**Background**

A hospital group wants to stop sending porters out with medicine trolleys. It needs a self-driving medicine delivery robot with a locked, wheeled cabinet that can stay on a ward while the robot does other work. The hospitals run the machines themselves and pay for their repairs.

**Goals**

- Move 325 kg: the cabinet with 240 kg of medicines, in at least 300 litres of locked room.
- Travel at 1.2 m/s and work for 7 hours on a 48 V battery, then charge without staff.
- Collect a cabinet although the robot may arrive 10 mm off its place.
- Let staff reach screen and card reader between 800 and 1,200 mm above the floor.
- Let one technician with hand tools change the battery or a drive motor without dismantling the machine.
- After a power failure, let staff open the cabinet, free it from the robot, and push the loaded robot aside with at most 300 N.

**Constraints**

- 200 sets a year, each one robot and one cabinet.
- Robot and cabinet together: at most 800 mm wide, 1,250 mm long and 1,750 mm high, turning on the spot within 1.4 m, and at most 220 kg empty.
- Ramps of 1:12 and lift-door gaps of 30 mm, with the cargo loaded as the pharmacy pleases.
- A locked door withstands a pull of 800 N at its handle.
- Indoors at 10 to 30 °C, among patients; wiped daily with disinfectant.
- Driverless-truck safety to ISO 3691-4.
- The maker has a general machine-building shop for metal and plastics, with assembly and electrical test, and suppliers for castings, mouldings, extrusions, coatings, circuit boards and motion parts.

---

## What ramps, gaps and careless loading ask

I estimate 183 kg empty and calculate with 195 kg, because looms and brackets tend to grow. Loaded, that is 435 kg or 4.27 kN.

- **Ramp:** 4,270 × 0.083 + 2% rolling drag = 440 N.
- **Gap:** a 75 mm caster in a 30 mm gap needs tan(asin(15/37.5)) = 0.44 of the load on its pair.
- **Loading:** with all cargo in one half of the 730 mm long room, its centre moves 182 mm.

## Under the cabinet, with a tower in front

| Question | Option | At the brief's limits | Verdict |
|---|---|---|---|
| Moving the cabinet | Tow it | A 784 mm cabinet plus about 500 mm of tug is 1,284 mm before the hitch | Too long |
| | Lift it from below | 1,102 mm over edge and bumper | Chosen |
| Tyre contact | Rigid base | At a ramp's foot the tyres hang 440 × 455/895 × 0.083 = 19 mm clear | No drive |
| | Sprung wheels | Grip for the ramp needs 440/0.6 = 730 N of spring, most of the bare robot's weight | Too little left on the casters |
| | Rockers | Tyre load follows the cargo | Chosen |
| Lifting | Central column | 3.19 kN × 209 mm off centre = 667 N m; a 42 mm guide sees 16 kN | Too much |
| | Four screws | The same load gives about 1.4 kN on each rear screw | Chosen |

The robot reverses between the cabinet's legs, 535 mm apart. Casters swung inward leave 437 mm for a 404 mm base, about 16 mm a side.

## Tyres that take their share

Each rocker carries a caster 260 mm ahead of its pivot and a drive wheel 180 mm behind it, so the wheel gets 260/440 = 59% of the pivot load. The body stands on both pivots and two rear casters.

At a ramp's foot the rocker turns 4.8° while the body turns 1.4°. That uses 3.4° of the 4° that the rubber stops allow each way.

With even cargo I estimate 36% of the weight on the tyres: 1,540 N, or 920 N of grip at 0.6.

| Axis | Needs | Has |
|---|---|---|
| Each wheel, ramp | 440 × 0.08/2 = 18 N m | 1.27 × 20 × 0.9 = 23 N m rated |
| Each wheel, gap | (730 + 85) × 0.08/2 = 33 N m | 60 N m peak |
| Lift | 3.3 kN + about 0.9 kN friction | 4.5 kN rated |

At 3,000 rpm and 20:1, the 160 mm tyre runs at 1.26 m/s. The tyre's middle lies 32 mm outside the middle of its double-row hub bearing. That bearing takes the roughly 32 N m from a 1 kN wheel load, so the reducer carries mainly torque.

## Raising 325 kg by a belt and four screws

One 200 W gearmotor turns four 16 × 5 ball screws by a single belt, so they stay in step. At 4.5 kN they need 4.5 × 5/(2π × 0.9) = 4.0 N m; the reducer gives 0.64 × 10 × 0.9 = 5.8 N m. The 60 mm stroke takes 5 s at 12 mm/s and carries the cabinet 20 mm off the floor.

Two yokes join nuts and guide posts. Yokes and lift base bend under load and press the posts sideways, so I use plain graphite-bronze bushings and accept their friction. The deck's holes for the posts are wide, so that it does not force them.

Two 40 mm pins enter one round and one slotted socket. Their cones have a 4 mm radius at the tip and meet a mouth of 24.5 mm radius, which takes 20 mm of error. The swivelled casters limit it first, at 16 mm.

## A cabinet that locks and opens without power

A welded frame of 25 mm tube carries the floor and three shelves. Two doors each have two motor latches. A key under the floor draws all four bolts by wires. The card terminal sits in the rear end panel. A closed box of 2 mm aluminium is welded to the panel behind it, so that prying the terminal out opens no way to the medicines. The box fits into the 25 mm behind the shelf rails. The ABS skins hang on foam tape, because over 20 K each end of a 1 m skin moves about 0.67 mm against aluminium.

## Pieces and processes at 200 a year

| Family | Material | Process | What it asks of the shape |
|---|---|---|---|
| Chassis floor; sides, bulkhead | S355; S235 | Laser, brake, weld | Open bends; pivot bosses reamed in line after welding |
| Tower and cabinet frames | S355 uprights, S235 tube | Saw, drill, weld | Straight tubes; rivet nuts in thin walls |
| Rockers, yokes | 6061-T6 | Mill | Flat bar, few set-ups |
| Lift base, deck plate | 6061-T6, 10 mm | Laser, then bore | Flat, seats bored together |
| Hubs; screw housings | C45; 6061-T6 | Turn | Round, concentric seats |
| Cabinet panels, base covers | 5052 | Laser, brake | Constant thickness |
| Tower shell, nose, door skins, cap | ABS | Vacuum form, rout | 3° draft, rounded edges |
| Console; camera hood | ABS | Rout; print | Flat sheet; small part |
| Sockets, lift stops | Acetal | Mill, turn | Solid blocks and rings |

This volume does not justify injection moulds for large covers; formed sheet needs only one-sided tools.

Bought parts include gearmotors, drives, battery, screws, bearings, belt, casters, tyres, scanners, displays, latches, hinges and seals.

## Seeing people and stopping

Four safety scanners look 135 to 171 mm above the floor, so they meet a 200 mm test piece that lies on it. Stops go through a safety controller, not the computer. From 1.2 m/s at 1 m/s², with 60 ms response, the robot stops in 0.72 + 0.07 = 0.79 m; the field reaches 1.1 m. Down ramps it keeps to 0.8 m/s and brakes at 0.5 m/s², which takes 0.64 + 0.05 = 0.69 m. As the measured speed picks the field, those for 0.8 m/s and less are sized for this gentler braking, also on the level. A safety edge in front and a bumper behind cover docking at 0.1 m/s, when a scanner field is muted.

## Looms, assembly and repair

Looms run beside the battery, through two bulkhead windows and up behind the neck cover. Loops at the deck and wheel motors allow movement. Longer ones let the tower shell stand 250 mm off while it is plugged up.

The order is chassis, rockers, power gear, tower frame, lift, rear cover, deck and battery, gearmotors and wheels, then electronics and the other covers. The cabinet is built separately.

With the deck cover and two straps off, the 17 kg battery lifts out. With side cover, deck cover, wheel and four screws off, a gearmotor turns up and leaves through the raised deck; lift, battery and rocker stay in.

## Check against the brief

- **325 kg:** lift not shown yet, 4.2 kN against 4.5 kN. That margin is thin and the friction, which I only guess, must be worked out from the posts' side loads and tested. The gearmotor's 5.8 N m would give about 6.5 kN, so the drive's limit can be raised once screws and belt are checked for it.
- **300 litres:** met; 0.57 × 0.73 × 0.88 m is about 365 litres before shelves and rails. These take at most 27 mm at each of three levels, or 34 litres, which leaves about 330.
- **1.2 m/s:** met by calculation on the level and uphill, with 1.26 m/s at rated motor speed. Missed down ramps, where tipping limits it to 0.8 m/s: at 0.5 m/s², stopping from 1.2 m/s takes 1.44 + 0.07 = 1.51 m, beyond the 1.1 m field. Either the field for 1.2 m/s grows beyond that, also on the level, or the hospitals must say whether 0.8 m/s will do.
- **7 hours at 48 V:** to be tested; 30 Ah allows 1,440/7 = 206 W on average. By their ratings the electronics take nearly 100 W, and loaded travel takes 85 × 1.2/0.9 = 113 W before motor losses, so driving without a pause would miss it. The battery's size has to be worked out from the hospitals' daily driving time.
- **Charging without staff:** two rear contacts are provided; the station that meets them is not in the model yet, and docking is to be tested.
- **10 mm arrival error:** met, 16 mm sideways.
- **Screen and reader height:** met, on the tower at about 1,030 mm. The cabinet's own card terminal sits at its rear end, 1,050 mm high when carried and 1,030 mm when parked; over the doors it would be at 1,526 mm, out of reach for many.
- **Repair by one technician:** access provided; to be tried with hand tools.
- **Power failure:** the door key opens the latches. A 6 mm key lowers the deck, 120 turns for the full stroke. A reserve battery frees the wheel brakes. The 300 N push is to be tested: rolling drag is 85 N, gearmotor drag comes on top.
- **Size:** met. Width is 688 mm over handles and outward casters, length 1,102 mm, height 1,571 mm, turning circle 1.23 m.
- **220 kg:** 183 to 198 kg estimated; to be weighed. The upper figure is 3 kg above the 195 kg of the sums, or 0.7% of the loaded weight.
- **1:12 ramp:** met by calculation. With all cargo at the rear, about 890 N stays on the tyres uphill, giving 535 N of grip against 440 N. That rests on a friction of 0.6, which must be tested on damp floors.
- **30 mm gap:** met by calculation with even cargo, 815 N against 920 N at the same friction. Missed from standstill with all cargo at the rear, about 1,100 N against 690 N; as the robot cannot tell where the cargo lies, it crosses every gap at 0.2 m/s or more. Stopped in the gap, it would stay there. Larger casters would lift the rear scanner too high, so I ask the hospitals: may staff then shift cargo forward?
- **800 N door pull:** to be tested. The strikers see only about 97 MPa, but a 40 × 8 mm aluminium rib behind the handle, with the panel glued to it, might bow by some 25 mm between the two bolts. That would tilt the upper striker down by about 4 mm, and the bolt reaches only 5 mm into it. So the handle's rib is steel: three times as stiff, it about halves both, to some 12 mm and 2 mm, for 1.6 kg a door.
- **Disinfectant:** to be tested on ABS and acrylic.
- **Temperature:** the skins' movement is allowed for; electronics to be tested warm.
- **ISO 3691-4:** to be assessed.
- **200 a year:** processes chosen for it; not costed.

Two more weak spots remain. With all cargo in front, I estimate forward tipping at 0.25 g, against 0.19 g when braking down a ramp at 1 m/s². That is why the robot brakes there at 0.5 m/s², or 0.13 g; a tilt test must include cargo high up and to one side. The wheel brakes, which close by themselves when power fails, miss this as long as their torque is not fixed. At the motor they need 354 × 0.08/(2 × 20) = 0.71 N m to hold the loaded robot on the ramp, and may have (572 − 85) × 0.08 × 0.9/(2 × 20) = 0.88 N m to grip no harder than 0.13 g. The supplier has to say whether a brake can keep between the two.

The rear stop button sits only 139 mm high, so one must bend to reach it: a stop within easy reach from behind is missed. The cabinet's rear end needs another at about 1,000 mm, lit only while live. To be worked out are the extra pins in the docking contact, and a stop circuit of two channels that also lets the robot drive without a cabinet.

The model below has neither this second rear stop nor a torque for the wheel brakes. Next:

1. Before any release: the lift's friction, the wheel brakes' torque, ramp braking with its tilt test, the second rear stop, and the 800 N pull on a door.
2. Meanwhile: the hospitals' answers on the gap, the speed down ramps and the daily driving time.

design.py (build123d, millimetres) builds the pieces and their assembly, and ends with product, the parts list, where each made piece names the folder of its shop programs. Its other words: bodies: what moves as one, the first standing still; joins: how the copies of a body hold; joints: a tree, each at 0 in the pose drawn; stops: copies that meet at the end of a range; loops: pins that close a linkage; couples: gears, screws, belts and cables; rolls: how it runs on the floor; cables: drawn only; order: each copy with the way it comes from, and how far; show: about six seconds of the product at work; along: threaded on before the wire is fixed; carries: the load of its use; yearly: how many are made in a year; spec: the ratings, loads, sizes and flows of such a product; drives: what moves each axis; tools: tool points with their payload. Part 1 of 5:

FILE: design.py
"""Hospital medicine delivery robot: a lifting base with a tower, and the wheeled cabinet that it carries.

The front is -y. The robot's datum is on the floor between the drive wheels, the cabinet's under its middle.
"""
import functools
import math

from build123d import *


# Chassis
BASE_HALF, SIDE_T, FLOOR_T, NOSE_BAR_T = 200, 4, 4, 6
GROUND = 30  # clearance under the floor
FLOOR = GROUND + FLOOR_T
RISER_Y, NOSE_Y, TAIL_Y, TAIL_FLANGE, SIDE_END = (-368, 380), -495, 523, (140, 24), 470  # the tail's flange: half width, height
TONGUE_HALF, TONGUE_TOP, EARS, WHEEL_NOTCH = 46, 90, (124, -354), 76  # ahead of the bulkhead only ears for the tower and a tongue run on, between the rockers
NOSE_GUSSET, ROCKER_GATE = (162, -365, -462), (52, 106, 6)  # inner edge, rear end, corner; the rockers pass the bulkhead: width, height, radius
BULKHEAD_Y, BASE_TOP = -327, 245
BULKHEAD_FLANGE, GUSSET = 21, 29  # they take a push on the tower into the sides
SIDE_FLANGE = 168  # inner edge of the ledge that carries the lift
SIDE_WINDOW = (124, 284, 46, 105, 12)  # reaches the fuses and airs the servo drives
TRUNK_X, TRUNK_Z, TRUNK_WINDOW = 137, 160, (38, 60, 12)  # the looms pass the bulkhead here
ARCH_R, ARCH_Z = 86, 88
CASTER_X, CASTER_Y, CASTER_HOLES = (112, 140), (-440, 455), 30  # front and rear
BASE_CASTER = dict(high=100, wheel=75, trail=24)
SHELF = BASE_CASTER["high"] + FLOOR_T
CASTER_PAD, CASTER_PAD_T, SHELF_R = 100, 6, 30  # a pad backs the shelf over each rear caster, out to its round corner

# Drive units: x is measured outward from the centre plane
TRACK, TYRE_D, TYRE_W, RIM_D = 356, 160, 36, 130
AXLE = TYRE_D / 2
FLANGE_PILOT, FLANGE_HOLES, SHAFT_D, KEY_W = 50, 24.75, 14, 5  # 60 mm servo reducer flange, four M5 on a 70 circle
PILOT_ROOM = FLANGE_PILOT + 0.4  # the hub centres the reducer by its shaft
HUB_BEARING, CIRCLIP = (25, 52, 20.6), (23.9, 1.3, 1.2)  # 3205; DIN 471: groove diameter, groove width, thickness
REDUCER_X, HUB_END, HUB_FACE, KEY_DEPTH, WEB_T, WHEEL_PCD = 128, 132, 176, 2.3, 8, 42  # the gearmotors stand 40 apart, and each leaves its rocker in 35
DRIVE_MOTOR, MOTOR_TILT = dict(reducer=108, motor=180), 6  # tilted up, so that it clears the pivot's tube
MOTOR_SWING = 75  # turned up so far, a gearmotor passes the windows of lift and deck

# Rockers: each carries a drive wheel and a front caster, and gives the wheel 59% of the load on its pivot; the body stands on both pivots and the rear casters
PIVOT_Y, PIVOT_Z, PIVOT_D, PIVOT_HOLE, SWING = -180, 54, 20, 20.03, 4  # the foot or crest of a 1:12 ramp takes 3.4 degrees
ROCKER_IN, ROCKER_OUT, ROCKER_HEAD, ROCKER_THROAT, ROCKER_BOSS = 112, 156, 34, 44, 17
ROCKER_X, ROCKER_LOW, BEARING_X = (ROCKER_IN + ROCKER_OUT) / 2, AXLE - ROCKER_HEAD, ROCKER_OUT - HUB_BEARING[2]
ROCKER_WAIST, ROCKER_HEEL, ROCKER_PLATE_T = (-235, 78), (-396, -360), 8  # the waist passes under the lowered yoke; the heel carries the caster's plate
ROCKER_UNDERCUT, ROCKER_HUB = (-370, 84), (-225, -48)  # room for the caster to swivel; between these two, and at the heel, the beam has its full width
BUSH_D, BUSH_L, BUSH_FLANGE, PIVOT_TUBE, PIVOT_SHIM, END_FLOAT = 23, 20, (30, 1.5), (25, 2), (28, 2), 0.5
BOSS_D, BOSS_SPIGOT, BOSS_X = 32, 26, ROCKER_OUT + BUSH_FLANGE[1] + PIVOT_SHIM[1] + END_FLOAT
PIVOT_HALF, PIVOT_SCREW_X, PIVOT_FLAT, PIVOT_KEYHOLE = 198, 178, (12, 2), 10  # the flats: length, depth; they take 3 of error in the chassis each way
BUMP_STOP = (40, 24, 6)
BUMP_REACH = round((PIVOT_Z - (PIVOT_Z - ROCKER_LOW) / math.cos(math.radians(SWING)) - FLOOR - BUMP_STOP[2]) / math.tan(math.radians(SWING)), 1)

# Lift, drawn raised
STROKE, OVERRUN, LEAD = 60, 2, 5
LIFT_Z, LIFT_T = 202, 10
LIFT_TOP = LIFT_Z + LIFT_T
LIFT_ROWS, SCREW_X, GUIDE_X, GUIDE_D = (-255, 305), 95, 150, 20
YOKE_Z, YOKE_T, YOKE_HALF, YOKE_W = 158, 20, 165, 50
NUT_D, NUT_PCD = 28, 38  # ball nut 1605, DIN 69051
SCREW_BEARING = (12, 32, 10)  # 7201
HOUSING_D, HOUSING_FLANGE, HOUSING_T, HOUSING_PCD = 44, 66, 6, 54
BEARING_TOP = LIFT_TOP + HOUSING_T
BUSHING_D, BUSHING_L, BUSHING_PILOT, BUSHING_PCD = 32, 42, 8, 43  # a plain bushing in the sizes of LMKP20
BUSHING_TOP = LIFT_TOP + BUSHING_L - BUSHING_PILOT
POST_SEAT, POST_HEAD = (GUIDE_D + 0.03, 8), (10, 18, 5)  # in the yoke: bore, depth; in the deck: hole, counterbore, depth
TEETH, BELT_Z, BELT_W, BELT_T, IDLER_D, IDLER_HALF = 24, 239.5, 15, 1.8, 30, 12.5
PULLEY_R = TEETH * 5 / math.pi / 2 - 0.57
IDLER_X = PULLEY_R + BELT_T + IDLER_D / 2
LIFT_MOTOR_Y, MOTOR_PLATE_T, IDLER_POST_D, LIFT_STOP_D = 405, 6, 20, 30
LIFT_MOTOR = dict(reducer=92, motor=160)
MOTOR_RISE, MOTOR_SPACER_D = 10, 14  # keeps the motor above the rear caster's nuts and the leads
HAND_DRIVE, HAND_HOLE = (LIFT_MOTOR_Y, LIFT_TOP + MOTOR_RISE + 30 - LIFT_MOTOR["reducer"]), 11  # a 6 mm key in the motor's tail winds the deck down
LIMIT_Y, LIMIT_T = LIFT_ROWS[0] + YOKE_W / 2 + 1, 3
LIMIT_Z = (YOKE_Z + YOKE_T, YOKE_Z - STROKE)  # the yoke's edges reach the sensors at the ends of the stroke

# Deck
DECK_TOP, MAT_T, WALL, DECK_T = 336, 2, 3, 10
DECK_Z = DECK_TOP - MAT_T - WALL - DECK_T
DECK_HALF, DECK_FRONT, DECK_REAR, DECK_R = 206, -305, 530, (25, 56)
DECK_RIM, DECK_SKIRT_T = 9, 1.5
CABINET_Y, PIN_Y, PIN_D, PIN_H, PIN_CONE, PIN_PILOT = 100, 250, 40, 30, (16, 10), 16
LINK_AT, LINK, LINK_PAD, LINK_Z, LINK_SCREWS, LINK_HOLE = (90, CABINET_Y - PIN_Y), (24, 60), (30, 70), DECK_TOP + 5, 22, 9  # contacts between deck and cabinet
DECK_HOLES = {"pin": PIN_D + 2, "sensor": 14}
RAIL_X = 150  # the cabinet's rails lie on the deck here
PRESENCE = [(-RAIL_X, -100), (RAIL_X, 200)]

# Nose and base covers
DRAFT, COVER_T = 3, 2
SKIRT_HALF, SKIRT_FRONT, SKIRT_R, SKIRT_Z, SKIRT_TOP = 215, -510, 70, 70, 172
LEDGE_INSET, LEDGE_TOP = 15, 182
POD_HALF, POD_FOOT, POD_BACK, POD_TOP, POD_SLOPE, POD_WINDOW = 76, -488, -345, 232, 45, (104, 24)
NECK_HALF, NECK_Y = 150, -365
GUARD_Y, GUARD_T, GUARD_Z, GUARD_FLAT, GUARD_HALF = -516, 5, (75, 126), 164, 191
GUARD_SWEEP, GUARD_SCREW, EDGE_HALF, EDGE_Z, EDGE_T = 30, (20, 95), 162, (95, 117), 20  # the screws: along the swept ends, and height
EDGE_LEAD, EDGE_HOLE, GUARD_GAP = (-56, 110), 8.5, NOSE_Y - NOSE_BAR_T - GUARD_Y - GUARD_T
COVER_JOINT, REAR_Y, REAR_R, REAR_Z = 380, 526, 52, 85
BUMPER_T, BUMPER_WRAP, BUMPER_Z, BUMPER_LEAD, REAR_STOP_AT = 40, 20, (86, 113), (90, 108), (124, 139)
CONTACT_X, CONTACT_Z, CONTACT_D, CONTACT_BLOCK = 58, 138, 20, (190, 30, 12)
CONTACT_SEAT, CONTACT_NECK, NOSE_PILLAR_D, GUARD_SPACER_D = CONTACT_D + 0.5, (8, 4), 12, 12
LIDAR, LIDAR_HEAD, LIDAR_SCAN, LIDAR_HOLES = (80, 80, 55), (32, 95), 67, (32, 18)  # compact safety scanner: case; radius and height of its head; scan plane
LIDAR_Y, REAR_LIDAR_Y, SLOT_H, REAR_SLOT = -448, 482, 14, 280  # they scan 157 and 171 above the floor, under the 200 test piece of ISO 3691-4
SLOT_DEPTH, SLOT_END = 12, 31.5  # the front slot runs round both corners of the skirt: depth from the rim, radius of its ends
SIDE_LIDAR, SIDE_SLOT, LEDGE_GAP = (153, 235), (90, 345), 90  # the side lidars scan at 135, along the cabinet's legs
BATTERY, BATTERY_Y, BATTERY_RAIL, BATTERY_RAIL_Y = (214, 226, 180), 154, (40, 200), (75, 235)  # it lifts out through lift and deck
BATTERY_Z, STRAP_X, STRAP_T, PAD_T = FLOOR + BATTERY_RAIL[0], 45, 3, 5
STRAP_W, STRAP_R, STRAP_FOOT, STRAP_HALF, STRAP_RISE = 30, 3, 23, BATTERY[1] / 2 + STRAP_T / 2 + 1, BATTERY_Z + BATTERY[2] - LIFT_TOP + 0.7 * PAD_T

# Tower
TOWER_FRONT, TOWER_BACK, TOWER_Z, TOWER_HALF, TOWER_DRAFT, TOWER_R = -500, -325, 298, 199, 3, 12
HEAD_Z, HEAD_SLOPE, HEAD_HALF, HEAD_T, HEAD_R, HEAD_SPAN = 1003.5, 15, 185, 10, 6, (-4, 178)
FACE_Z, FACE_TOP, FACE_T, FACE_R = 750, 1002, 5, 14
SCREEN, SCREEN_RIM, SCREEN_V, DISPLAY_Z = (217, 136), 8, 95, 877  # 10.1 inch
HOOD_Z, HOOD_HALF, HEAD_CAMERA = 980, (82, 104), (120, 10, 10)
CAMERA_Z, CAMERA_OUT, CAMERA_DIP = 990, 8.5, 35  # it sees the floor from 0.5 m ahead
STOP_AT, READER_AT, SCANNER_AT, START_AT, SCANNER = (-147, 146), (-147, 58), (152, 128), (152, 38), (42, 50)
STOP_HOLE, START_HOLE, NUT_ROOM = 22.5, 19.25, 34  # 22 and 19 mm panel switches
LOCK_D, LOCK_FLATS = 19, 16  # double-D barrel of a key lock
STOP_NOTCH, STOP_PANEL, STOP_RECESS = 3.2, 4, 38  # IEC 60947-5-1 hole, in a panel of 6 at most
LAMP_X, LAMP_Z, LAMP_WINDOW = 101, 550, (36, 20)
SONAR_Z, SONAR_D = (513, 535), 16
VENT_AT, VENT, VENT_HOLES, VENT_D, KEY_AT = (62, 445), (90, 140), (-48, -16, 16, 48), 25, (75, 935)  # from the tower's back, and height
LIGHT_H, LIGHT_Y, LIGHT_BOARD, LIGHT_HOLES = 20, -480, (310, 16), (-149, 0, 149)
TUBE, TUBE_WALL, PLUG_T = 25, 2, 4
UPRIGHT_X, UPRIGHT_Z, TOWER_FLOOR_T = 110, (FLOOR + PLUG_T, 980), 3
UPRIGHT_Y = BULKHEAD_Y - TUBE / 2
TOWER_BOLT_Z, TOWER_SCREW_Z, TOWER_FOOT_D = (140, 225), (365, 730, 925), 24
PANEL_Y = BULKHEAD_Y - TUBE - COVER_T  # face of the electronics plate
DIN_Z, COMPUTER_Z, ROUTER_AT, IO_AT, FAN_Z, SPEAKER_Z = 450, 810, (75, 610), (-80, 610), 905, 740
IO_BOARD, IO_HOLES, STANDOFF, BOARD_T, BOARD_R = (100, 70), (45, 30), 8, 1.6, 2
IO_PLUGS = {f"J{k + 1}": (-30 + 20 * (k % 4), 28 if k < 4 else -28) for k in range(8)}  # 12 V, CAN, two inputs, four outputs
COMPUTER_PORTS = {-1: (-70, -52, 5, 30, 50, 68, -30), 1: (-65, -25, 0, 30, 65)}  # bottom and top
LIGHT_PLUG_X, LIGHT_SLOT = 10, (74.5, 130, 9)  # middle, length, width

# Cabinet, as carried 20 above the floor
LEG_X, LEG_Y, LEG_Z = 280, 377.5, 130
LEG_CASTER = dict(high=110, wheel=75, trail=24)  # swivelled inward, they leave 16 on each side of the base
PEDAL_AT, PEDAL_THROW = (12, -27), 18
RING_Z = (DECK_TOP, 430, 1335)  # undersides of the three levels of rails
FRAME_TOP, LEG_PLUG_D = RING_Z[2] + TUBE, 36
BRACE, BRACE_WALL, BRACE_RUN = 20, 1.5, 54
PANEL_T, CABINET_FLOOR_T, RETURN = 2, 3, 45
CAB_HALF, CAB_END = LEG_X + TUBE / 2 + PANEL_T, LEG_Y + TUBE / 2 + PANEL_T
FRAME_PLAY, SHIM, RETURN_HOLE = 4, (20, 30, 8.5), 5  # the end panels lie on the door posts and clear the wall posts; a shim: width, height, slot
WALL_HALF = CAB_HALF + FRAME_PLAY
SOCKET, SOCKET_PLATE_T, SOCKET_SLOT, SOCKET_LEAD = (90, 80, 20), 8, 10, 4
SOCKET_Z = DECK_TOP + 1
SOCKET_PLATE_Z = SOCKET_Z + SOCKET[2]
SOCKET_PLATE_TOP = SOCKET_PLATE_Z + SOCKET_PLATE_T
SKIN_Z, SKIN_END, SKIN_EDGE, SKIN_R, SIDE_DEPTH, RIM_GAP = 360, 390, 10, 16, 13, 0.3
DOOR_IN, DOOR_OUT, DOOR_TOP, DOOR_GAP, DOOR_OPEN = 300, 314, 1360, 1.5, 110
TAPE_W, TAPE_T = 12, 1  # foam tape lets the ABS skins grow and shrink on their aluminium backs
DOOR_Z, DOOR_DEPTH = (SKIN_Z + DOOR_TOP) / 2, DOOR_OUT - DOOR_IN - TAPE_T
DOOR_RIB_T, SIDE_RIB_T = DOOR_DEPTH - WALL - PANEL_T, SIDE_DEPTH - WALL - TAPE_T
HINGE_AT, HINGE_STEP, HINGE_L, HINGE_STUD, HINGE_ADJUST = (297.75, -393.5), 340, 60, 22, 2
STAY_Y, STAY_GUIDE_Y, STAY_W, STAY_T, STAY_BUSH = -313.5, -270, 16, 4, (8, 4.4, 14, 1.6)
STAY_FLOAT, STAY_BUSH_BORE = 3, 4.2  # the door may hang so much high or low
STAY_Z, STAY_GUIDE_L = RING_Z[2] - STAY_T - STAY_FLOAT, STAY_T + 2 * STAY_FLOAT
CABINET_FLOOR = RING_Z[1] + TUBE + CABINET_FLOOR_T
LATCH_AT, LATCH_THROW, STRIKER_Z, LATCH_DROP = (254, -40), 10, 1318, RING_Z[2] - RING_Z[1]  # the lower pair hangs under the floor
TRAY_X, TRAY_Z, TRAY_LIP, TRAY_NOTCH, RELEASE_AT = (200, 292), 372, 22, (52, 404), (240, -200)  # a striker's notch: width, lower edge; the emergency key lock
WIRE_HOLE, SILL_X, TRAY_WIRE, CONDUIT, CONDUIT_TOP = 12, 240, (-130, 415), (20, 1.5), 1285  # the ways of latch leads and release wires
BRACKET_T, BRACKET_W, BRACKET_Z, BRACKET_HOLES = 4, 40, 1296, 12
HANDLE_Y, HANDLE_HOLES, HANDLE_D, RIB_W, RIB_L = LATCH_AT[1], 128, 10, 40, 970
SHELF_Z, SHELF_T, SHELF_LIP, SHELF_BAR, ANGLE, ANGLE_T = (690, 920, 1140), 1.5, (30, 12), (4, 25), 25, 2
GASKET_W, GASKET_Z = 12, (RING_Z[1] + 13, RING_Z[2] + 11)
GASKET_WALL, GASKET_SQUEEZE = 0.7, 1  # 0.02 N a mm: a door shuts with 12 N
POST_GASKET = (DOOR_IN - CAB_HALF + GASKET_SQUEEZE, GASKET_Z[1] - GASKET_Z[0] + GASKET_W)  # thickness, length
RAIL_GASKET = (POST_GASKET[0] + PANEL_T, 2 * (CAB_END - RETURN))
SEAL_D, SEAL_L = 7, GASKET_Z[1] - GASKET_Z[0] - GASKET_W - 1
PANEL_SCREW_Z = (600, 980, 1290)
CAP_Z, CAP_TOP, CAP_HALF, CAP_R = 1380, 1478, 313, (65, 10, 24)  # radii: ends, wall side, door side
BOX_END, CHEEK_T, CHEEK_R = 315, 12, 5
BOX_LINE = [(-300, CAP_TOP), (-300, 1516, 30), (85, 1516, 25), (140, 1571, 6), (261, 1571, 6), (261, CAP_TOP)]
GRILLE_AT, GRILLE_PITCH, GRILLE_ROWS, GRILLE_HOLES = (187, 1524), 11, (8, 10, 11, 10, 8), (7, 5.5)
TERMINAL, TERMINAL_AT, JACK_AT, JACK_HOLE = (130, 56), (120, 1050), (-150, 1505), 8.2
TERMINAL_BOX, TERMINAL_LEAD = (46, 194, 1014, 1104), (100, 379)  # the box behind the terminal: left, right, low, top; its leads come in from above here
PILLARS, LOCK_BOARD_AT, LOCK_BATTERY_AT, ROOF_HOLES = (200, 230), (90, -90), (-70, -90), [(215, 0), (100, 330)]
ROOF, CAP_PILLAR_D, CAP_HOLE = FRAME_TOP + PANEL_T, 16, 25

PITCH = {3: 0.5, 4: 0.7, 5: 0.8, 6: 1, 8: 1.25, 12: 1.75}
CLEAR = {3: 3.4, 4: 4.5, 5: 5.5, 6: 6.6, 8: 9}
CLINCH = {4: (5.4, 7.9, 2), 6: (8.7, 11, 4)}  # hole, body, height
ACCESS = {4: 12, 8: 14}  # lets a socket or a head through the near wall of a tube
STANDOFF_HOLE, RIVET_HOLE, RIVET_SINK, PUSH_FIT, CAP_T, LEAD_IN = 4.2, 6, 8, 0.09, 3, 0.5
BOTH = (-1, 1)
UP, DOWN, FORE, AFT, RIGHT, LEFT = (0, 0, 1), (0, 0, -1), (0, -1, 0), (0, 1, 0), (1, 0, 0), (-1, 0, 0)
CUT, KEEP = Mode.SUBTRACT, Mode.INTERSECT


def at(x, y, z, way=UP):
    """A place whose z axis points along way."""
    return Location(Plane((x, y, z), x_dir=AFT if abs(way[0]) > 0.9 else RIGHT, z_dir=way))


def corners(a, b):
    return [(i * a, j * b) for i in BOTH for j in BOTH]


def ring_of(pcd, z, way=UP):
    """Four places on a bolt circle."""
    return [at(x, y, z, way) for x, y in corners(pcd / 8 ** 0.5, pcd / 8 ** 0.5)]


def tan(degrees):
    return math.tan(math.radians(degrees))


# Frames of the sub-assemblies
ROBOT = [Location()]
ROCKERS = [Pos(s * ROCKER_X, 0, 0) for s in BOTH]
AXLES = [Location(Plane((0, 0, AXLE), x_dir=(0, -1, tan(MOTOR_TILT)), z_dir=(s, 0, 0))) for s in BOTH]
CASTERS = [Pos(s * x, y, BASE_CASTER["high"]) for s in BOTH for x, y in zip(CASTER_X, CASTER_Y)]
CASTER_TURNS = (0, 90, 90, 90)
CASTER_PADS = [caster * Pos(0, 0, FLOOR_T + CASTER_PAD_T / 2) * Rot(0, turn, 0) for caster, turn in zip(CASTERS[1::2], (180, 0))]
BOSSES = [Location(Plane((s * BOSS_X, PIVOT_Y, PIVOT_Z), x_dir=DOWN, z_dir=(s, 0, 0))) for s in BOTH]
SCREWS = [Pos(s * SCREW_X, y, 0) for y in LIFT_ROWS for s in BOTH]
GUIDES = [Pos(s * GUIDE_X, y, 0) for y in LIFT_ROWS for s in BOTH]
IDLERS = [Pos(s * IDLER_X, LIFT_ROWS[1] + IDLER_X, 0) for s in BOTH]
LIFT_DRIVE = Pos(0, LIFT_MOTOR_Y, LIFT_TOP + MOTOR_RISE)
PINS = [Pos(0, CABINET_Y + s * PIN_Y, 0) for s in BOTH]
SERVO_DRIVES = [Pos(-137, 142, FLOOR), Pos(137, 142, FLOOR), Pos(0, 352, FLOOR) * Rot(0, 0, 90)]
CONTACTOR, PRECHARGE = Pos(0, 305, FLOOR), Pos(115, 348, FLOOR)
DRIVE_FUSES, FUSE = (Pos(s * 178, SIDE_LIDAR[1], FLOOR) * Rot(0, 0, 90) for s in BOTH)
LIDARS = [at(0, LIDAR_Y, TONGUE_TOP), at(0, REAR_LIDAR_Y, SHELF), *(at(s * SIDE_LIDAR[0], SIDE_LIDAR[1], LIFT_Z, DOWN) for s in BOTH)]
HEAD = Pos(0, TOWER_FRONT, HEAD_Z) * Rot(HEAD_SLOPE, 0, 0)
STOP_SWITCHES = [(HEAD * Pos(*STOP_AT, HEAD_T), STOP_PANEL), (at(REAR_STOP_AT[0], REAR_Y, REAR_STOP_AT[1], AFT) * Rot(0, 0, 180), COVER_T)]  # place, panel
CAMERA_SEAT = Pos(0, CAMERA_Z, CAMERA_OUT) * Rot(CAMERA_DIP, 0, 0)  # within the hood
CAMERA = at(0, TOWER_FRONT, 0, FORE) * CAMERA_SEAT
WINGS = [Location(Plane((s * GUARD_FLAT, GUARD_Y + GUARD_T / 2, 0), x_dir=(s, tan(GUARD_SWEEP), 0), z_dir=(s * tan(GUARD_SWEEP), -1, 0))) for s in BOTH]  # x runs along the guard's swept ends
POD = Pos(0, POD_FOOT, LEDGE_TOP) * Rot(POD_SLOPE, 0, 0) * Pos(0, 51, 0)
CABINET = Pos(0, CABINET_Y, 0)
SILL_HOLES = [at(0, 0, TUBE / 2), *(at(s * SILL_X, TUBE / 2, 0, AFT) for s in BOTH)]  # from the middle of the front sill rail
ENDS = [CABINET, CABINET * Rot(0, 0, 180)]
GROMMETS = {  # places, hole, sheet
    "Nose grommet": ([at(EDGE_LEAD[0], NOSE_Y - NOSE_BAR_T, EDGE_LEAD[1] + 1, FORE)], 9, NOSE_BAR_T),
    "Roof grommet": ([CABINET * at(*hole, ROOF) for hole in ROOF_HOLES], 20, PANEL_T),
    "Wire grommet": ([*(end * Pos(0, -LEG_Y, RING_Z[1] + TUBE / 2) * SILL_HOLES[k] for end, inner in zip(ENDS, (2, 1)) for k in (0, inner)), CABINET * at(TRAY_X[0], *TRAY_WIRE, LEFT), CABINET * at(*TERMINAL_LEAD, TERMINAL_BOX[3])], WIRE_HOLE, TUBE_WALL),
}
TRUNKS = [at(s * (TRUNK_X + 6), BULKHEAD_Y + FLOOR_T, TRUNK_Z - 5, AFT) for s in BOTH]
JACK = CABINET * at(BOX_LINE[-1][0], *JACK_AT, RIGHT)
LEGS = [CABINET * Pos(x, y, 0) for x, y in corners(LEG_X, LEG_Y)]
LEG_TURNS = (-10, 180, -125, 60)
DOORS = [CABINET * Pos(0, 0, DOOR_Z) * Rot(turn, 0, 0) for turn in (0, 180)]
HINGES = [Pos(*HINGE_AT, k * HINGE_STEP) for k in (-1, 0, 1)]
LATCHES = [CABINET * Pos(LATCH_AT[0], s * LATCH_AT[1], z) for z in (0, -LATCH_DROP) for s in (1, -1)]
RELEASE = CABINET * at(*RELEASE_AT, TRAY_Z, DOWN)
STAY_PIVOTS, STAY_GUIDES = ([CABINET * Pos(LEG_X, s * y, 0) for s in (1, -1)] for y in (STAY_Y, STAY_GUIDE_Y))


def on_side(s, back, z):
    """A place on the drafted left (-1) or right (1) wall of the tower, so far from its back."""
    lean = math.radians(TOWER_DRAFT)
    return Location(Plane((s * (TOWER_HALF - back * math.tan(lean)), TOWER_BACK - back, z), x_dir=(math.sin(lean), s * math.cos(lean), 0), z_dir=(s * math.cos(lean), -math.sin(lean), 0)))


def raised(places, z):
    return [place * Pos(0, 0, z) for place in places]


def sunk(places, depth):
    """The same places, further along their screws."""
    return raised(places, -depth)


def behind(places, depth):
    """Places for nuts that face the other way, so far along the screws."""
    return [place * Rot(180, 0, 0) for place in sunk(places, depth)]


NOSE_PILLARS = [(s * 175, y) for s in BOTH for y in (-415, -378)]
LIFT_BOLTS = [at(s * 180, y, LIFT_TOP) for s in BOTH for y in (-210, -105, 150, 300, 400)]
SHELL_SCREWS = [on_side(s, 19, z) for s in BOTH for z in (335, 660, 990)]
TOWER_BOLTS = [at(s * UPRIGHT_X, BULKHEAD_Y - TUBE_WALL, z, FORE) for s in BOTH for z in TOWER_BOLT_Z]
LIGHT_SCREWS = [at(x, LIGHT_Y, TOWER_Z + STANDOFF + BOARD_T) for x in LIGHT_HOLES]
IO_SCREWS = [at(IO_AT[0] + x, PANEL_Y + COVER_T - STANDOFF - BOARD_T, IO_AT[1] + z, FORE) for x, z in corners(*IO_HOLES)]
LOCK_SCREWS = [at(LOCK_BOARD_AT[0] + x, LOCK_BOARD_AT[1] + y, FRAME_TOP + STANDOFF + BOARD_T) for x, y in corners(*IO_HOLES)]
HOOD_SCREWS = [at(BOX_LINE[-1][0] - 15, s * 220, CAP_TOP - WALL, DOWN) for s in BOTH]
TRAY_SCREWS = [at(TRAY_X[0] - 12, y, CABINET_FLOOR) for y in (-300, 0, 300)]
LOCK_BATTERY_SCREWS = [at(LOCK_BATTERY_AT[0], LOCK_BATTERY_AT[1] + s * 84, ROOF + 3) for s in BOTH]

BRACKET_SCREWS = [at(DOOR_IN - BRACKET_T, s * BRACKET_HOLES, BRACKET_Z, LEFT) for s in BOTH]
LATCH_SCREWS = [at(LEG_X - TUBE / 2 - 2 - LATCH_AT[0], s * 22, RING_Z[2] + TUBE / 2, LEFT) for s in BOTH]
CASTER_SCREWS = [at(x, y, -3, DOWN) for x, y in corners(CASTER_HOLES, CASTER_HOLES)]
HINGE_STUDS = [(-LEG_Y, k * HINGE_STEP + s * HINGE_STUD) for k in (-1, 0, 1) for s in BOTH]

# Screws of the rockers, drive units, lift, tower feet and stays are set with threadlocker
# Fasteners: standard name
FIX = {
    "caster": ("ISO7380 M6x25", CASTER_SCREWS, CASTERS[1::2]),
    "caster nut": ("ISO10511 M6", [at(x, y, FLOOR_T + CASTER_PAD_T) for x, y in corners(CASTER_HOLES, CASTER_HOLES)], CASTERS[1::2]),
    "front caster": ("ISO7380 M6x10", CASTER_SCREWS, CASTERS[0::2]),
    "rocker plate": ("ISO4762 M8x25", [at(x, sum(ROCKER_HEEL) / 2 + y, BASE_CASTER["high"] + ROCKER_PLATE_T) for x, y in corners(11, 9)], ROCKERS),
    "pivot": ("ISO4026 M6x8", [at(BOSS_D / 2, 0, PIVOT_SCREW_X - BOSS_X, RIGHT)], BOSSES),
    "reducer": ("ISO4762 M5x40", [at(x, y, ROCKER_OUT + CAP_T) for x, y in corners(FLANGE_HOLES, FLANGE_HOLES)], AXLES),
    "wheel": ("ISO4762 M6x16", ring_of(WHEEL_PCD, HUB_FACE + WEB_T), AXLES),
    "servo drive": ("ISO7380 M4x8", [at(0, s * 57, 3) for s in BOTH], SERVO_DRIVES),
    "switchgear": ("ISO7380 M4x8", [at(s * 29, 0, 3) for s in BOTH], [CONTACTOR, PRECHARGE, FUSE, DRIVE_FUSES]),
    "strap": ("ISO7380 M4x12", [at(0, s * (BATTERY[1] / 2 + 17), STRAP_T) for s in BOTH], [Pos(s * STRAP_X, BATTERY_Y, LIFT_TOP) for s in BOTH]),
    "end lidar": ("ISO7380 M4x10", [at(x, y, -FLOOR_T, DOWN) for x, y in corners(*LIDAR_HOLES)], LIDARS[:2]),
    "side lidar": ("ISO7380 M4x16", [at(x, y, -LIFT_T, DOWN) for x, y in corners(*LIDAR_HOLES)], LIDARS[2:]),
    "lift base": ("ISO4762 M6x20", LIFT_BOLTS, ROBOT),
    "lift base nut": ("CLINCH M6", behind(LIFT_BOLTS, LIFT_T + SIDE_T), ROBOT),
    "housing": ("ISO4762 M5x16", ring_of(HOUSING_PCD, BEARING_TOP + CAP_T), SCREWS),
    "screw nut": ("RN M12x1", [at(0, 0, BEARING_TOP)], SCREWS),
    "pulley": ("ISO4026 M4x6", [at(10.5, 0, BELT_Z + 13, RIGHT)], SCREWS),
    "motor pulley": ("ISO4026 M4x6", [at(-SHAFT_D / 2 - 6, 0, BELT_Z + 13 - LIFT_TOP - MOTOR_RISE, LEFT)], [LIFT_DRIVE]),
    "bushing": ("ISO4762 M5x16", ring_of(BUSHING_PCD, LIFT_TOP + 8), GUIDES),
    "ball nut": ("ISO4762 M5x20", ring_of(NUT_PCD, YOKE_Z - 10, DOWN), SCREWS),
    "guide foot": ("ISO4762 M8x25", [at(0, 0, YOKE_Z, DOWN)], GUIDES),
    "guide head": ("ISO7380 M8x20", [at(0, 0, DECK_Z + DECK_T - POST_HEAD[2])], GUIDES),
    "lift reducer": ("ISO7380 M5x12", [at(x, y, MOTOR_PLATE_T) for x, y in corners(FLANGE_HOLES, FLANGE_HOLES)], [LIFT_DRIVE]),
    "motor plate": ("ISO7380 M6x25", [at(x, y, MOTOR_PLATE_T) for x, y in corners(48, 25)], [LIFT_DRIVE]),
    "idler": ("ISO7380 M8x50", [at(0, 0, BELT_Z + IDLER_HALF)], IDLERS),
    "limit bracket": ("ISO4762 M5x12", [at(s * 11, LIMIT_Y + 32, LIFT_Z - LIMIT_T, DOWN) for s in BOTH], ROBOT),
    "limit nut": ("ISO4035 M12x1", [at(0, LIMIT_Y + 8 + LIMIT_T, z, AFT) for z in LIMIT_Z], ROBOT),
    "presence nut": ("ISO4035 M12x1", [at(x, y, DECK_Z, DOWN) for x, y in PRESENCE], ROBOT),
    "pin": ("ISO4762 M8x16", [at(0, 0, DECK_Z, DOWN)], PINS),
    "deck contact": ("ISO7380 M3x16", [at(0, s * LINK_SCREWS, 0, DOWN) for s in BOTH], [Pos(*LINK_AT, DECK_Z)]),
    "cabinet contact": ("ISO7380 M3x14", [at(0, s * LINK_SCREWS, 0) for s in BOTH], [Pos(*LINK_AT, SOCKET_PLATE_TOP)]),
    "deck skirt": ("ISO7380 M4x10", [at(s * (DECK_HALF + DECK_SKIRT_T), y, DECK_Z + DECK_T / 2, (s, 0, 0)) for s in BOTH for y in (-225, 80, 400)], ROBOT),
    "deck cover": ("ISO7380 M4x10", [at(s * 185, y, DECK_TOP - MAT_T) for s in BOTH for y in (-150, 370)], ROBOT),
    "tower foot": ("ISO7380 M8x20", [at(s * UPRIGHT_X, UPRIGHT_Y, GROUND, DOWN) for s in BOTH], ROBOT),
    "tower": ("ISO4762 M8x20", TOWER_BOLTS, ROBOT),
    "tower nut": ("ISO10511 M8", behind(TOWER_BOLTS, TUBE_WALL + FLOOR_T), ROBOT),
    "tower floor": ("ISO7380 M4x12", [at(x, UPRIGHT_Y, TOWER_Z, DOWN) for x in (-65, 0, 65)], ROBOT),
    "diffuser": ("ISO7380 M4x12", [at(s * 173, y, TOWER_Z + TOWER_FLOOR_T) for s in BOTH for y in (-472, -432)], ROBOT),
    "light board": ("ISO7380 M3x6", LIGHT_SCREWS, ROBOT),
    "light standoff": ("STANDOFF M3x8", sunk(LIGHT_SCREWS, STANDOFF + BOARD_T), ROBOT),
    "tower back": ("ISO7380 M4x10", [at(s * UPRIGHT_X, TOWER_BACK, z, AFT) for s in BOTH for z in TOWER_SCREW_Z], ROBOT),
    "electronics plate": ("ISO7380 M4x10", [at(s * UPRIGHT_X, PANEL_Y, z, FORE) for s in BOTH for z in TOWER_SCREW_Z], ROBOT),
    "shell": ("ISO7380 M4x8", SHELL_SCREWS, ROBOT),
    "shell nut": ("CLINCH M4", behind(SHELL_SCREWS, WALL + COVER_T), ROBOT),
    "din rail": ("ISO7380 M4x6", [at(s * 80, PANEL_Y - 1, DIN_Z, FORE) for s in BOTH], ROBOT),
    "computer": ("ISO7380 M4x8", [at(x, PANEL_Y - 3, COMPUTER_Z + z, FORE) for x, z in corners(88, 45)], ROBOT),
    "router": ("ISO7380 M4x8", [at(ROUTER_AT[0] + s * 58, PANEL_Y - 3, ROUTER_AT[1], FORE) for s in BOTH], ROBOT),
    "io board": ("ISO7380 M3x6", IO_SCREWS, ROBOT),
    "io standoff": ("STANDOFF M3x8", sunk(IO_SCREWS, STANDOFF + BOARD_T), ROBOT),
    "fan": ("ISO7380 M4x10", [at(x, TOWER_BACK, FAN_Z + z, AFT) for x, z in corners(35.75, 35.75)], ROBOT),
    "tower speaker": ("ISO7380 M3x8", [at(s * 52, TOWER_BACK, SPEAKER_Z, AFT) for s in BOTH], ROBOT),
    "tower speaker nut": ("ISO10511 M3", [at(s * 52, TOWER_BACK - COVER_T - 2, SPEAKER_Z, FORE) for s in BOTH], ROBOT),
    "neck": ("ISO7380 M4x8", [at(s * 188, BULKHEAD_Y - COVER_T, z, FORE) for s in BOTH for z in (200, 230)], ROBOT),
    "pillar foot": ("ISO7380 M4x12", [at(x, y, SHELF - FLOOR_T, DOWN) for x, y in NOSE_PILLARS], ROBOT),
    "pillar head": ("ISO7380 M4x12", [at(x, y, SKIRT_TOP) for x, y in NOSE_PILLARS], ROBOT),
    "guard": ("ISO7380 M5x20", [wing * Pos(GUARD_SCREW[0], s * GUARD_SCREW[1], GUARD_T / 2) for s, wing in zip(BOTH, WINGS)], ROBOT),
    "side cover": ("ISO7380 M4x6", [at(s * (BASE_HALF + COVER_T), y, z, (s, 0, 0)) for s in BOTH for y in (-308, -110, 110, 355) for z in (90, 175)], ROBOT),
    "rear cover": ("ISO7380 M4x6", [at(s * (BASE_HALF + COVER_T), 450, z, (s, 0, 0)) for s in BOTH for z in (120, 175)], ROBOT),
    "contact block": ("ISO7380 M4x12", [at(s * 84, REAR_Y - COVER_T, CONTACT_Z, FORE) for s in BOTH], ROBOT),
    "contact": ("ISO7380 M5x10", [at(s * CONTACT_X, REAR_Y, CONTACT_Z, FORE) for s in BOTH], ROBOT),
    "socket": ("ISO4762 M5x20", [at(s * 35, 0, SOCKET_PLATE_TOP) for s in BOTH], PINS),
    "cabinet floor": ("ISO7380 M4x12", [at(x, y, CABINET_FLOOR) for x, y in corners(LEG_X, 250)], [CABINET]),
    "roof": ("ISO7380 M4x10", [at(s * 120, -LEG_Y, ROOF) for s in BOTH], ENDS),
    "end panel": ("ISO7380 M4x10", [at(CAB_HALF, s * LEG_Y, z, RIGHT) for s in BOTH for z in PANEL_SCREW_Z], [CABINET]),
    "side wall": ("ISO7380 M4x16", [at(-WALL_HALF - PANEL_T, s * LEG_Y, z, LEFT) for s in BOTH for z in PANEL_SCREW_Z], [CABINET]),
    "shelf rail": ("ISO7380 M4x10", [at(s * LEG_X, TUBE / 2 + ANGLE_T - LEG_Y, z - 15, AFT) for s in BOTH for z in SHELF_Z], ENDS),
    "hinge post": ("ISO10511 M4", [at(LEG_X + TUBE / 2 - TUBE_WALL, y, z, LEFT) for y, z in HINGE_STUDS], DOORS),
    "hinge door": ("ISO10511 M4", [at(DOOR_IN + PANEL_T, y, z, RIGHT) for y, z in HINGE_STUDS], DOORS),
    "handle": ("ISO7380 M4x20", [at(DOOR_IN, HANDLE_Y, s * HANDLE_HOLES / 2, LEFT) for s in BOTH], DOORS),
    "striker": ("ISO7380 M4x12", [Pos(-LATCH_AT[0], 0, 0) * place for place in BRACKET_SCREWS], LATCHES),
    "stay bracket": ("ISO7380 M4x12", [Pos(-LEG_X, 0, 0) * place for place in BRACKET_SCREWS], STAY_PIVOTS),
    "stay pivot": ("ISO7380 M4x10", [at(0, 0, STAY_Z - STAY_BUSH[1] - STAY_BUSH[3], DOWN)], STAY_PIVOTS),
    "stay guide": ("ISO7380 M4x20", [at(0, 0, RING_Z[2] - STAY_GUIDE_L - STAY_BUSH[3], DOWN)], STAY_GUIDES),
    "latch": ("ISO7380 M4x10", LATCH_SCREWS, LATCHES),
    "lock tray": ("ISO7380 M4x8", TRAY_SCREWS, [CABINET]),
    "lock tray nut": ("CLINCH M4", behind(TRAY_SCREWS, CABINET_FLOOR_T + PANEL_T), [CABINET]),
    "cap": ("ISO7380 M5x12", [at(x, y, CAP_TOP) for x, y in corners(*PILLARS)], [CABINET]),
    "cap pillar": ("ISO7380 M5x12", [at(x, y, FRAME_TOP, DOWN) for x, y in corners(*PILLARS)], [CABINET]),
    "cheek": ("ISO7380 M4x12", [at(x, s * (BOX_END - CHEEK_T / 2), CAP_TOP - WALL, DOWN) for s in BOTH for x in (-250, -70, 105)], [CABINET]),
    "hood": ("ISO7380 M4x8", HOOD_SCREWS, [CABINET]),
    "hood nut": ("CLINCH M4", behind(HOOD_SCREWS, WALL + PANEL_T), [CABINET]),
    "cabinet speaker": ("ISO7380 M3x8", [at(GRILLE_AT[0] + s * 52, CHEEK_T + 2 - BOX_END, GRILLE_AT[1] - 28, AFT) for s in BOTH], [CABINET]),
    "lock board": ("ISO7380 M3x6", LOCK_SCREWS, [CABINET]),
    "lock standoff": ("STANDOFF M3x8", sunk(LOCK_SCREWS, STANDOFF + BOARD_T), [CABINET]),
    "lock battery": ("ISO7380 M4x8", LOCK_BATTERY_SCREWS, [CABINET]),
    "lock battery nut": ("CLINCH M4", behind(LOCK_BATTERY_SCREWS, 3 + PANEL_T), [CABINET]),
    "jack nut": ("ISO4035 M8x1", behind([JACK], PANEL_T), ROBOT),
}
# Nuts for the screws that would otherwise hold in a 2 mm wall, each with the thickness between it and the head
RIVETED = {"tower floor": TOWER_FLOOR_T, "tower back": COVER_T, "electronics plate": COVER_T, "cabinet floor": CABINET_FLOOR_T, "roof": PANEL_T, "end panel": PANEL_T,
           "side wall": 2 * PANEL_T + FRAME_PLAY, "shelf rail": ANGLE_T, "latch": 2, "stay guide": STAY_GUIDE_L + STAY_BUSH[3]}
CLINCHED = {"din rail": 1 + COVER_T, "computer": 3 + COVER_T, "router": 3 + COVER_T}
FIX |= {f"{key} nut": ("FLUSHNUT M4" if key == "end panel" else "RIVNUT M4", sunk(FIX[key][1], depth), FIX[key][2]) for key, depth in RIVETED.items()}
FIX |= {f"{key} nut": ("CLINCH M4", behind(FIX[key][1], depth), FIX[key][2]) for key, depth in CLINCHED.items()}


def fixed(key, frame=Location()):
    """All places of one set of fasteners, as seen from frame."""
    return [frame.inverse() * own * place for own in FIX[key][2] for place in FIX[key][1]]


def pattern(key):
    """The places of one set of fasteners within their own frame."""
    return FIX[key][1]


# Sketches and features

def outline(*points):
    """A closed sketch through (u, v) or (u, v, corner radius)."""
    turns = []
    for k, point in enumerate(points):
        here, r = Vector(point[:2]), point[2] if len(point) > 2 else 0
        a, b = ((Vector(points[i % len(points)][:2]) - here).normalized() for i in (k - 1, k + 1))
        half = math.radians(a.get_angle(b)) / 2
        turns.append((here + a * (r / math.tan(half)), r and here + (a + b).normalized() * (r / math.sin(half) - r), here + b * (r / math.tan(half))))
    with BuildSketch() as sketch:
        with BuildLine():
            for (start, middle, end), following in zip(turns, turns[1:] + turns[:1]):
                if (end - start).length > 1e-6:
                    ThreePointArc(start, middle, end)
                if (following[0] - end).length > 1e-6:
                    Line(end, following[0])
        make_face()
    return sketch.sketch


def rect(u0, u1, v0, v1, r=0, far=None):
    """A rectangle with corner radius r, or with radius far at v1."""
    far = r if far is None else far
    return outline((u0, v0, r), (u1, v0, r), (u1, v1, far), (u0, v1, far))


def window(u, v, wide, high, r=0):
    return rect(u - wide / 2, u + wide / 2, v - high / 2, v + high / 2, r)


def mirrored(*half):
    """The points of a right half, followed by those of the left."""
    return [*half, *((-u, *rest) for u, *rest in reversed(half))]


def bent(points, t, r):
    """The section of sheet t along a centre line, with inside radius r, or the third number of a point."""
    line, sides = [Vector(point[:2]) for point in points], ([], [])
    ways = [(b - a).normalized() for a, b in zip(line, line[1:])]
    for k, here in enumerate(line):
        a, b = ways[max(k - 1, 0)], ways[min(k, len(ways) - 1)]
        shift = Vector(-a.Y - b.Y, a.X + b.X) * (t / 2 / (1 + a.dot(b)))
        turn, inside = a.cross(b).Z, points[k][2] if len(points[k]) > 2 else r
        for side, s in zip(sides, (1, -1)):
            spot = here + shift * s
            side.append((spot.X, spot.Y, 0 if abs(turn) < 1e-9 else inside + t * (turn * s < 0)))
    return outline(*sides[0], *reversed(sides[1]))


def prism(plane, sketches, start, end, mode):
    sketches = sketches if isinstance(sketches, list) else [sketches]
    extrude([plane.offset(start) * face for sketch in sketches for face in sketch.faces()], amount=end - start, dir=plane.z_dir, mode=mode)


def along_x(sketches, x0, x1, mode=Mode.ADD):
    """Extrudes sketches drawn in (y, z)."""
    prism(Plane.YZ, sketches, x0, x1, mode)


def along_y(sketches, y0, y1, mode=Mode.ADD):
    """Extrudes sketches drawn in (x, z)."""
    prism(Plane.XZ, sketches, -y1, -y0, mode)


def along_z(sketches, z0, z1, mode=Mode.ADD):
    """Extrudes sketches drawn in (x, y)."""
    prism(Plane.XY, sketches, z0, z1, mode)


def block(x0, x1, y0, y1, z0, z1, mode=Mode.ADD):
    with Locations((x0, y0, z0)):
        Box(x1 - x0, y1 - y0, z1 - z0, align=Align.MIN, mode=mode)


def pegs(places, d, z0, z1, mode=Mode.ADD):
    """A cylinder from z0 to z1 of each place."""
    with Locations(*sunk(places, -(z0 + z1) / 2)):
        Cylinder(d / 2, z1 - z0, mode=mode)


def holes(places, d, start, end):
    """A hole along each screw, from start to end below its head."""
    pegs(places, d, -end, -start, CUT)


def seats(places, d, depth):
    """Fitting bores with a lead-in."""
    with Locations(*places):
        CounterSinkHole(d / 2, d / 2 + LEAD_IN, depth, 90)


def tapped(places, d, start, depth):
    """Blind tapped holes, with three pitches of tap drill beyond the thread."""
    holes(places, d, start, start + depth)
    holes(places, round(d - PITCH[d], 1), start + depth, start + depth + 3 * PITCH[d])


def turned(*points, mode=Mode.ADD):
    """Revolves a profile of (radius, z) about z."""
    revolve(Plane.XZ * outline(*points), Axis.Z, mode=mode)


def sleeve(bore, d, z0, z1, c=0):
    """A ring with its four edges chamfered by c."""
    a, b = bore / 2, d / 2
    turned(*([(a + c, z0), (b - c, z0), (b, z0 + c), (b, z1 - c), (b - c, z1), (a + c, z1), (a, z1 - c), (a, z0 + c)] if c else [(a, z0), (b, z0), (b, z1), (a, z1)]))


def hexagon(across):
    return outline(*((across / 3 ** 0.5 * math.cos(k * math.pi / 3), across / 3 ** 0.5 * math.sin(k * math.pi / 3)) for k in range(6)))


def double_d(play=0):
    """The section of a key lock's barrel, or with play its hole."""
    with BuildSketch() as sketch:
        Circle((LOCK_D + play) / 2)
        Rectangle(LOCK_FLATS + play, 2 * LOCK_D, mode=KEEP)
    return sketch.sketch


def lock_hole():
    return double_d(START_HOLE - LOCK_D)


def stop_hole(place, depth):
    """The hole of a 22 mm stop switch, with the notch for its lug."""
    holes([place], STOP_HOLE, 0, depth)
    holes([place * Pos(0, STOP_HOLE / 2, 0)], STOP_NOTCH, 0, depth)


def tub(u0, u1, v0, v1, r, z0, z1, edge, inset=0, past=0, far=None):
    """The drafted body of a formed cover with its rim at z0. With inset it is the room inside, which runs past the rim."""
    i = inset - past * tan(DRAFT)
    with BuildPart() as body:
        extrude(Plane.XY.offset(z0 - past) * rect(u0 + i, u1 - i, v0 + i, v1 - i, r - i, far and far - i), amount=z1 - inset - z0 + past, dir=UP, taper=DRAFT)
        fillet(body.faces().sort_by(Axis.Z)[-1].edges(), edge - inset)
    return body.part


def tube(z0, z1, size=TUBE, wall=TUBE_WALL):
    """Square tube along z."""
    along_z(window(0, 0, size, size, wall + 1), z0, z1)
    along_z(window(0, 0, size - 2 * wall, size - 2 * wall, 1), z0, z1, CUT)


def pillar(d, length, thread, depth):
    """A round bar with both ends chamfered and tapped."""
    with BuildPart() as part:
        turned((0, 0), (d / 2 - 0.5, 0), (d / 2, 0.5), (d / 2, length - 0.5), (d / 2 - 0.5, length), (0, length))
        tapped([at(0, 0, 0, DOWN), at(0, 0, length)], thread, 0, depth)
    return part.part


def plug_for_tube(thread, flange):
    """A tapped plug that is welded into the end of a square tube."""
    r = TUBE / 2 - TUBE_WALL - 0.2
    with BuildPart() as part:
        turned((thread / 2, 0), (flange / 2 - 0.5, 0), (flange / 2, 0.5), (flange / 2, PLUG_T), (r, PLUG_T), (r, 23), (r - 1, 24), (thread / 2, 24))
    return part.part


def spacer(bore, d, length, c=0):
    with BuildPart() as part:
        sleeve(bore, d, 0, length, c)
    return part.part

# Chassis

def make_chassis_floor():
    """Steps up in front as a tongue for the lidar, and behind as a shelf over the rear casters, whose flange backs the bumper."""
    t, half, (front, rear), (flange, drop) = FLOOR_T / 2, BASE_HALF - SIDE_T, RISER_Y, TAIL_FLANGE
    low, tongue, shelf, relief = GROUND + t, TONGUE_TOP - t, SHELF - t, TAIL_Y - 14
    with BuildPart() as part:
        along_x(bent([(NOSE_Y, tongue), (front, tongue), (front, low), (rear, low), (rear, shelf), (TAIL_Y - t, shelf), (TAIL_Y - t, SHELF - drop)], FLOOR_T, 8), -half, half)
        along_z(outline(*mirrored((TONGUE_HALF, NOSE_Y), (TONGUE_HALF, EARS[1], 3), (*EARS, 3), (EARS[0], BULKHEAD_Y, 3), (half, BULKHEAD_Y), (half, relief, SHELF_R), (flange, relief, 1.5), (flange, TAIL_Y))), 0, SHELF, KEEP)
        along_z([window(s * BASE_HALF, 0, 2 * (BASE_HALF - ROCKER_IN + 4), 2 * WHEEL_NOTCH, 8) for s in BOTH], 0, FLOOR, CUT)
        holes(fixed("caster nut"), CLEAR[6], CASTER_PAD_T, CASTER_PAD_T + FLOOR_T)
        holes(fixed("tower foot"), CLEAR[8], 0, FLOOR_T)
        holes(fixed("servo drive") + fixed("switchgear"), 4, 3, 3 + FLOOR_T)
        holes(fixed("end lidar"), CLEAR[4], 0, FLOOR_T)
        holes([at(s * PIVOT_SCREW_X, PIVOT_Y, FLOOR) for s in BOTH], PIVOT_KEYHOLE, 0, FLOOR_T)
    return part.part


def wheel_arch():
    return rect(-ARCH_R, ARCH_R, 0, ARCH_Z + ARCH_R, 0, ARCH_R)


def side_slot(inset=0):
    z = LIFT_Z - LIDAR_SCAN
    return rect(SIDE_SLOT[0] + inset, SIDE_SLOT[1], z - SLOT_H / 2, z + SLOT_H / 2, 5)


def make_chassis_side(s):
    """The left (-1) or right (1) web, with two ledges for the lift, a gusset for the bulkhead and the seat of a pivot boss."""
    x, top, gusset = BASE_HALF - SIDE_T / 2, LIFT_Z - 10, BULKHEAD_Y + GUSSET
    with BuildPart() as part:
        along_x(outline((RISER_Y[0], GROUND), (RISER_Y[1] - 10, GROUND), (RISER_Y[1] + 22, 90), (SIDE_END, 90), (SIDE_END, top), (gusset, top, 4), (gusset, BASE_TOP, 4), (BULKHEAD_Y, BASE_TOP), (BULKHEAD_Y, 160), (-430, 120), (-430, 90)),
                BASE_HALF - SIDE_T, BASE_HALF)
        for y0, y1 in ((-290, SIDE_LIDAR[1] - LEDGE_GAP / 2), (SIDE_LIDAR[1] + LEDGE_GAP / 2, 430)):
            along_y(bent([(x, top), (x, LIFT_Z - SIDE_T / 2), (SIDE_FLANGE, LIFT_Z - SIDE_T / 2)], SIDE_T, 4), y0, y1)
        along_x([wheel_arch(), rect(*SIDE_WINDOW), side_slot(6)], BASE_HALF - SIDE_T, BASE_HALF, CUT)
        holes([at(BASE_HALF, PIVOT_Y, PIVOT_Z, RIGHT)], BOSS_SPIGOT, 0, SIDE_T)
        holes([at(BASE_HALF, *HAND_DRIVE, RIGHT)], HAND_HOLE, 0, SIDE_T)
        holes(LIFT_BOLTS, CLINCH[6][0], LIFT_T, LIFT_T + SIDE_T)
        holes(fixed("side cover") + fixed("rear cover"), 4, COVER_T, COVER_T + SIDE_T)
        if s < 0:
            mirror(about=Plane.YZ, mode=Mode.REPLACE)
    return part.part


def make_bulkhead():
    """Carries the tower, and bridges the rockers."""
    half, y, z = BASE_HALF - SIDE_T, BULKHEAD_Y + FLOOR_T / 2, BASE_TOP - FLOOR_T / 2
    with BuildPart() as part:
        along_x(bent([(y, FLOOR), (y, z), (BULKHEAD_Y + BULKHEAD_FLANGE, z)], FLOOR_T, 4), -half, half)
        along_y([window(place.position.X, place.position.Z, *TRUNK_WINDOW) for place in TRUNKS] + [rect(-70, 70, 70, 190, 15)], BULKHEAD_Y, BULKHEAD_Y + FLOOR_T, CUT)
        along_y([window(s * ROCKER_X, 0, ROCKER_GATE[0], 2 * ROCKER_GATE[1], ROCKER_GATE[2]) for s in BOTH], BULKHEAD_Y, BULKHEAD_Y + FLOOR_T, CUT)
        holes(TOWER_BOLTS, CLEAR[8], TUBE_WALL, TUBE_WALL + FLOOR_T)
        holes(fixed("neck"), 4, COVER_T, COVER_T + FLOOR_T)
    return part.part


def nose_bar_corner(y):
    """Where a line along the nose bar turns into its swept end."""
    return GUARD_FLAT - (y - GUARD_Y - GUARD_T / 2) * tan(GUARD_SWEEP / 2)


def make_nose_bar():
    """Its swept ends take the guard's screws, and are low so that the nose slides over them."""
    y, run = NOSE_Y - NOSE_BAR_T / 2, 23
    flat = nose_bar_corner(y)
    with BuildPart() as part:
        along_z(bent(mirrored((flat + run, y + run * tan(GUARD_SWEEP)), (flat, y)), NOSE_BAR_T, NOSE_BAR_T), SHELF - 20, SHELF + 20)
        along_y([window(s * BASE_HALF, SHELF + 19, 120, 40, 4) for s in BOTH], NOSE_Y - NOSE_BAR_T, NOSE_Y + run, CUT)
        holes(fixed("guard"), 5, 0, 30)
        holes(*GROMMETS["Nose grommet"][:2], 0, NOSE_BAR_T)
    return part.part
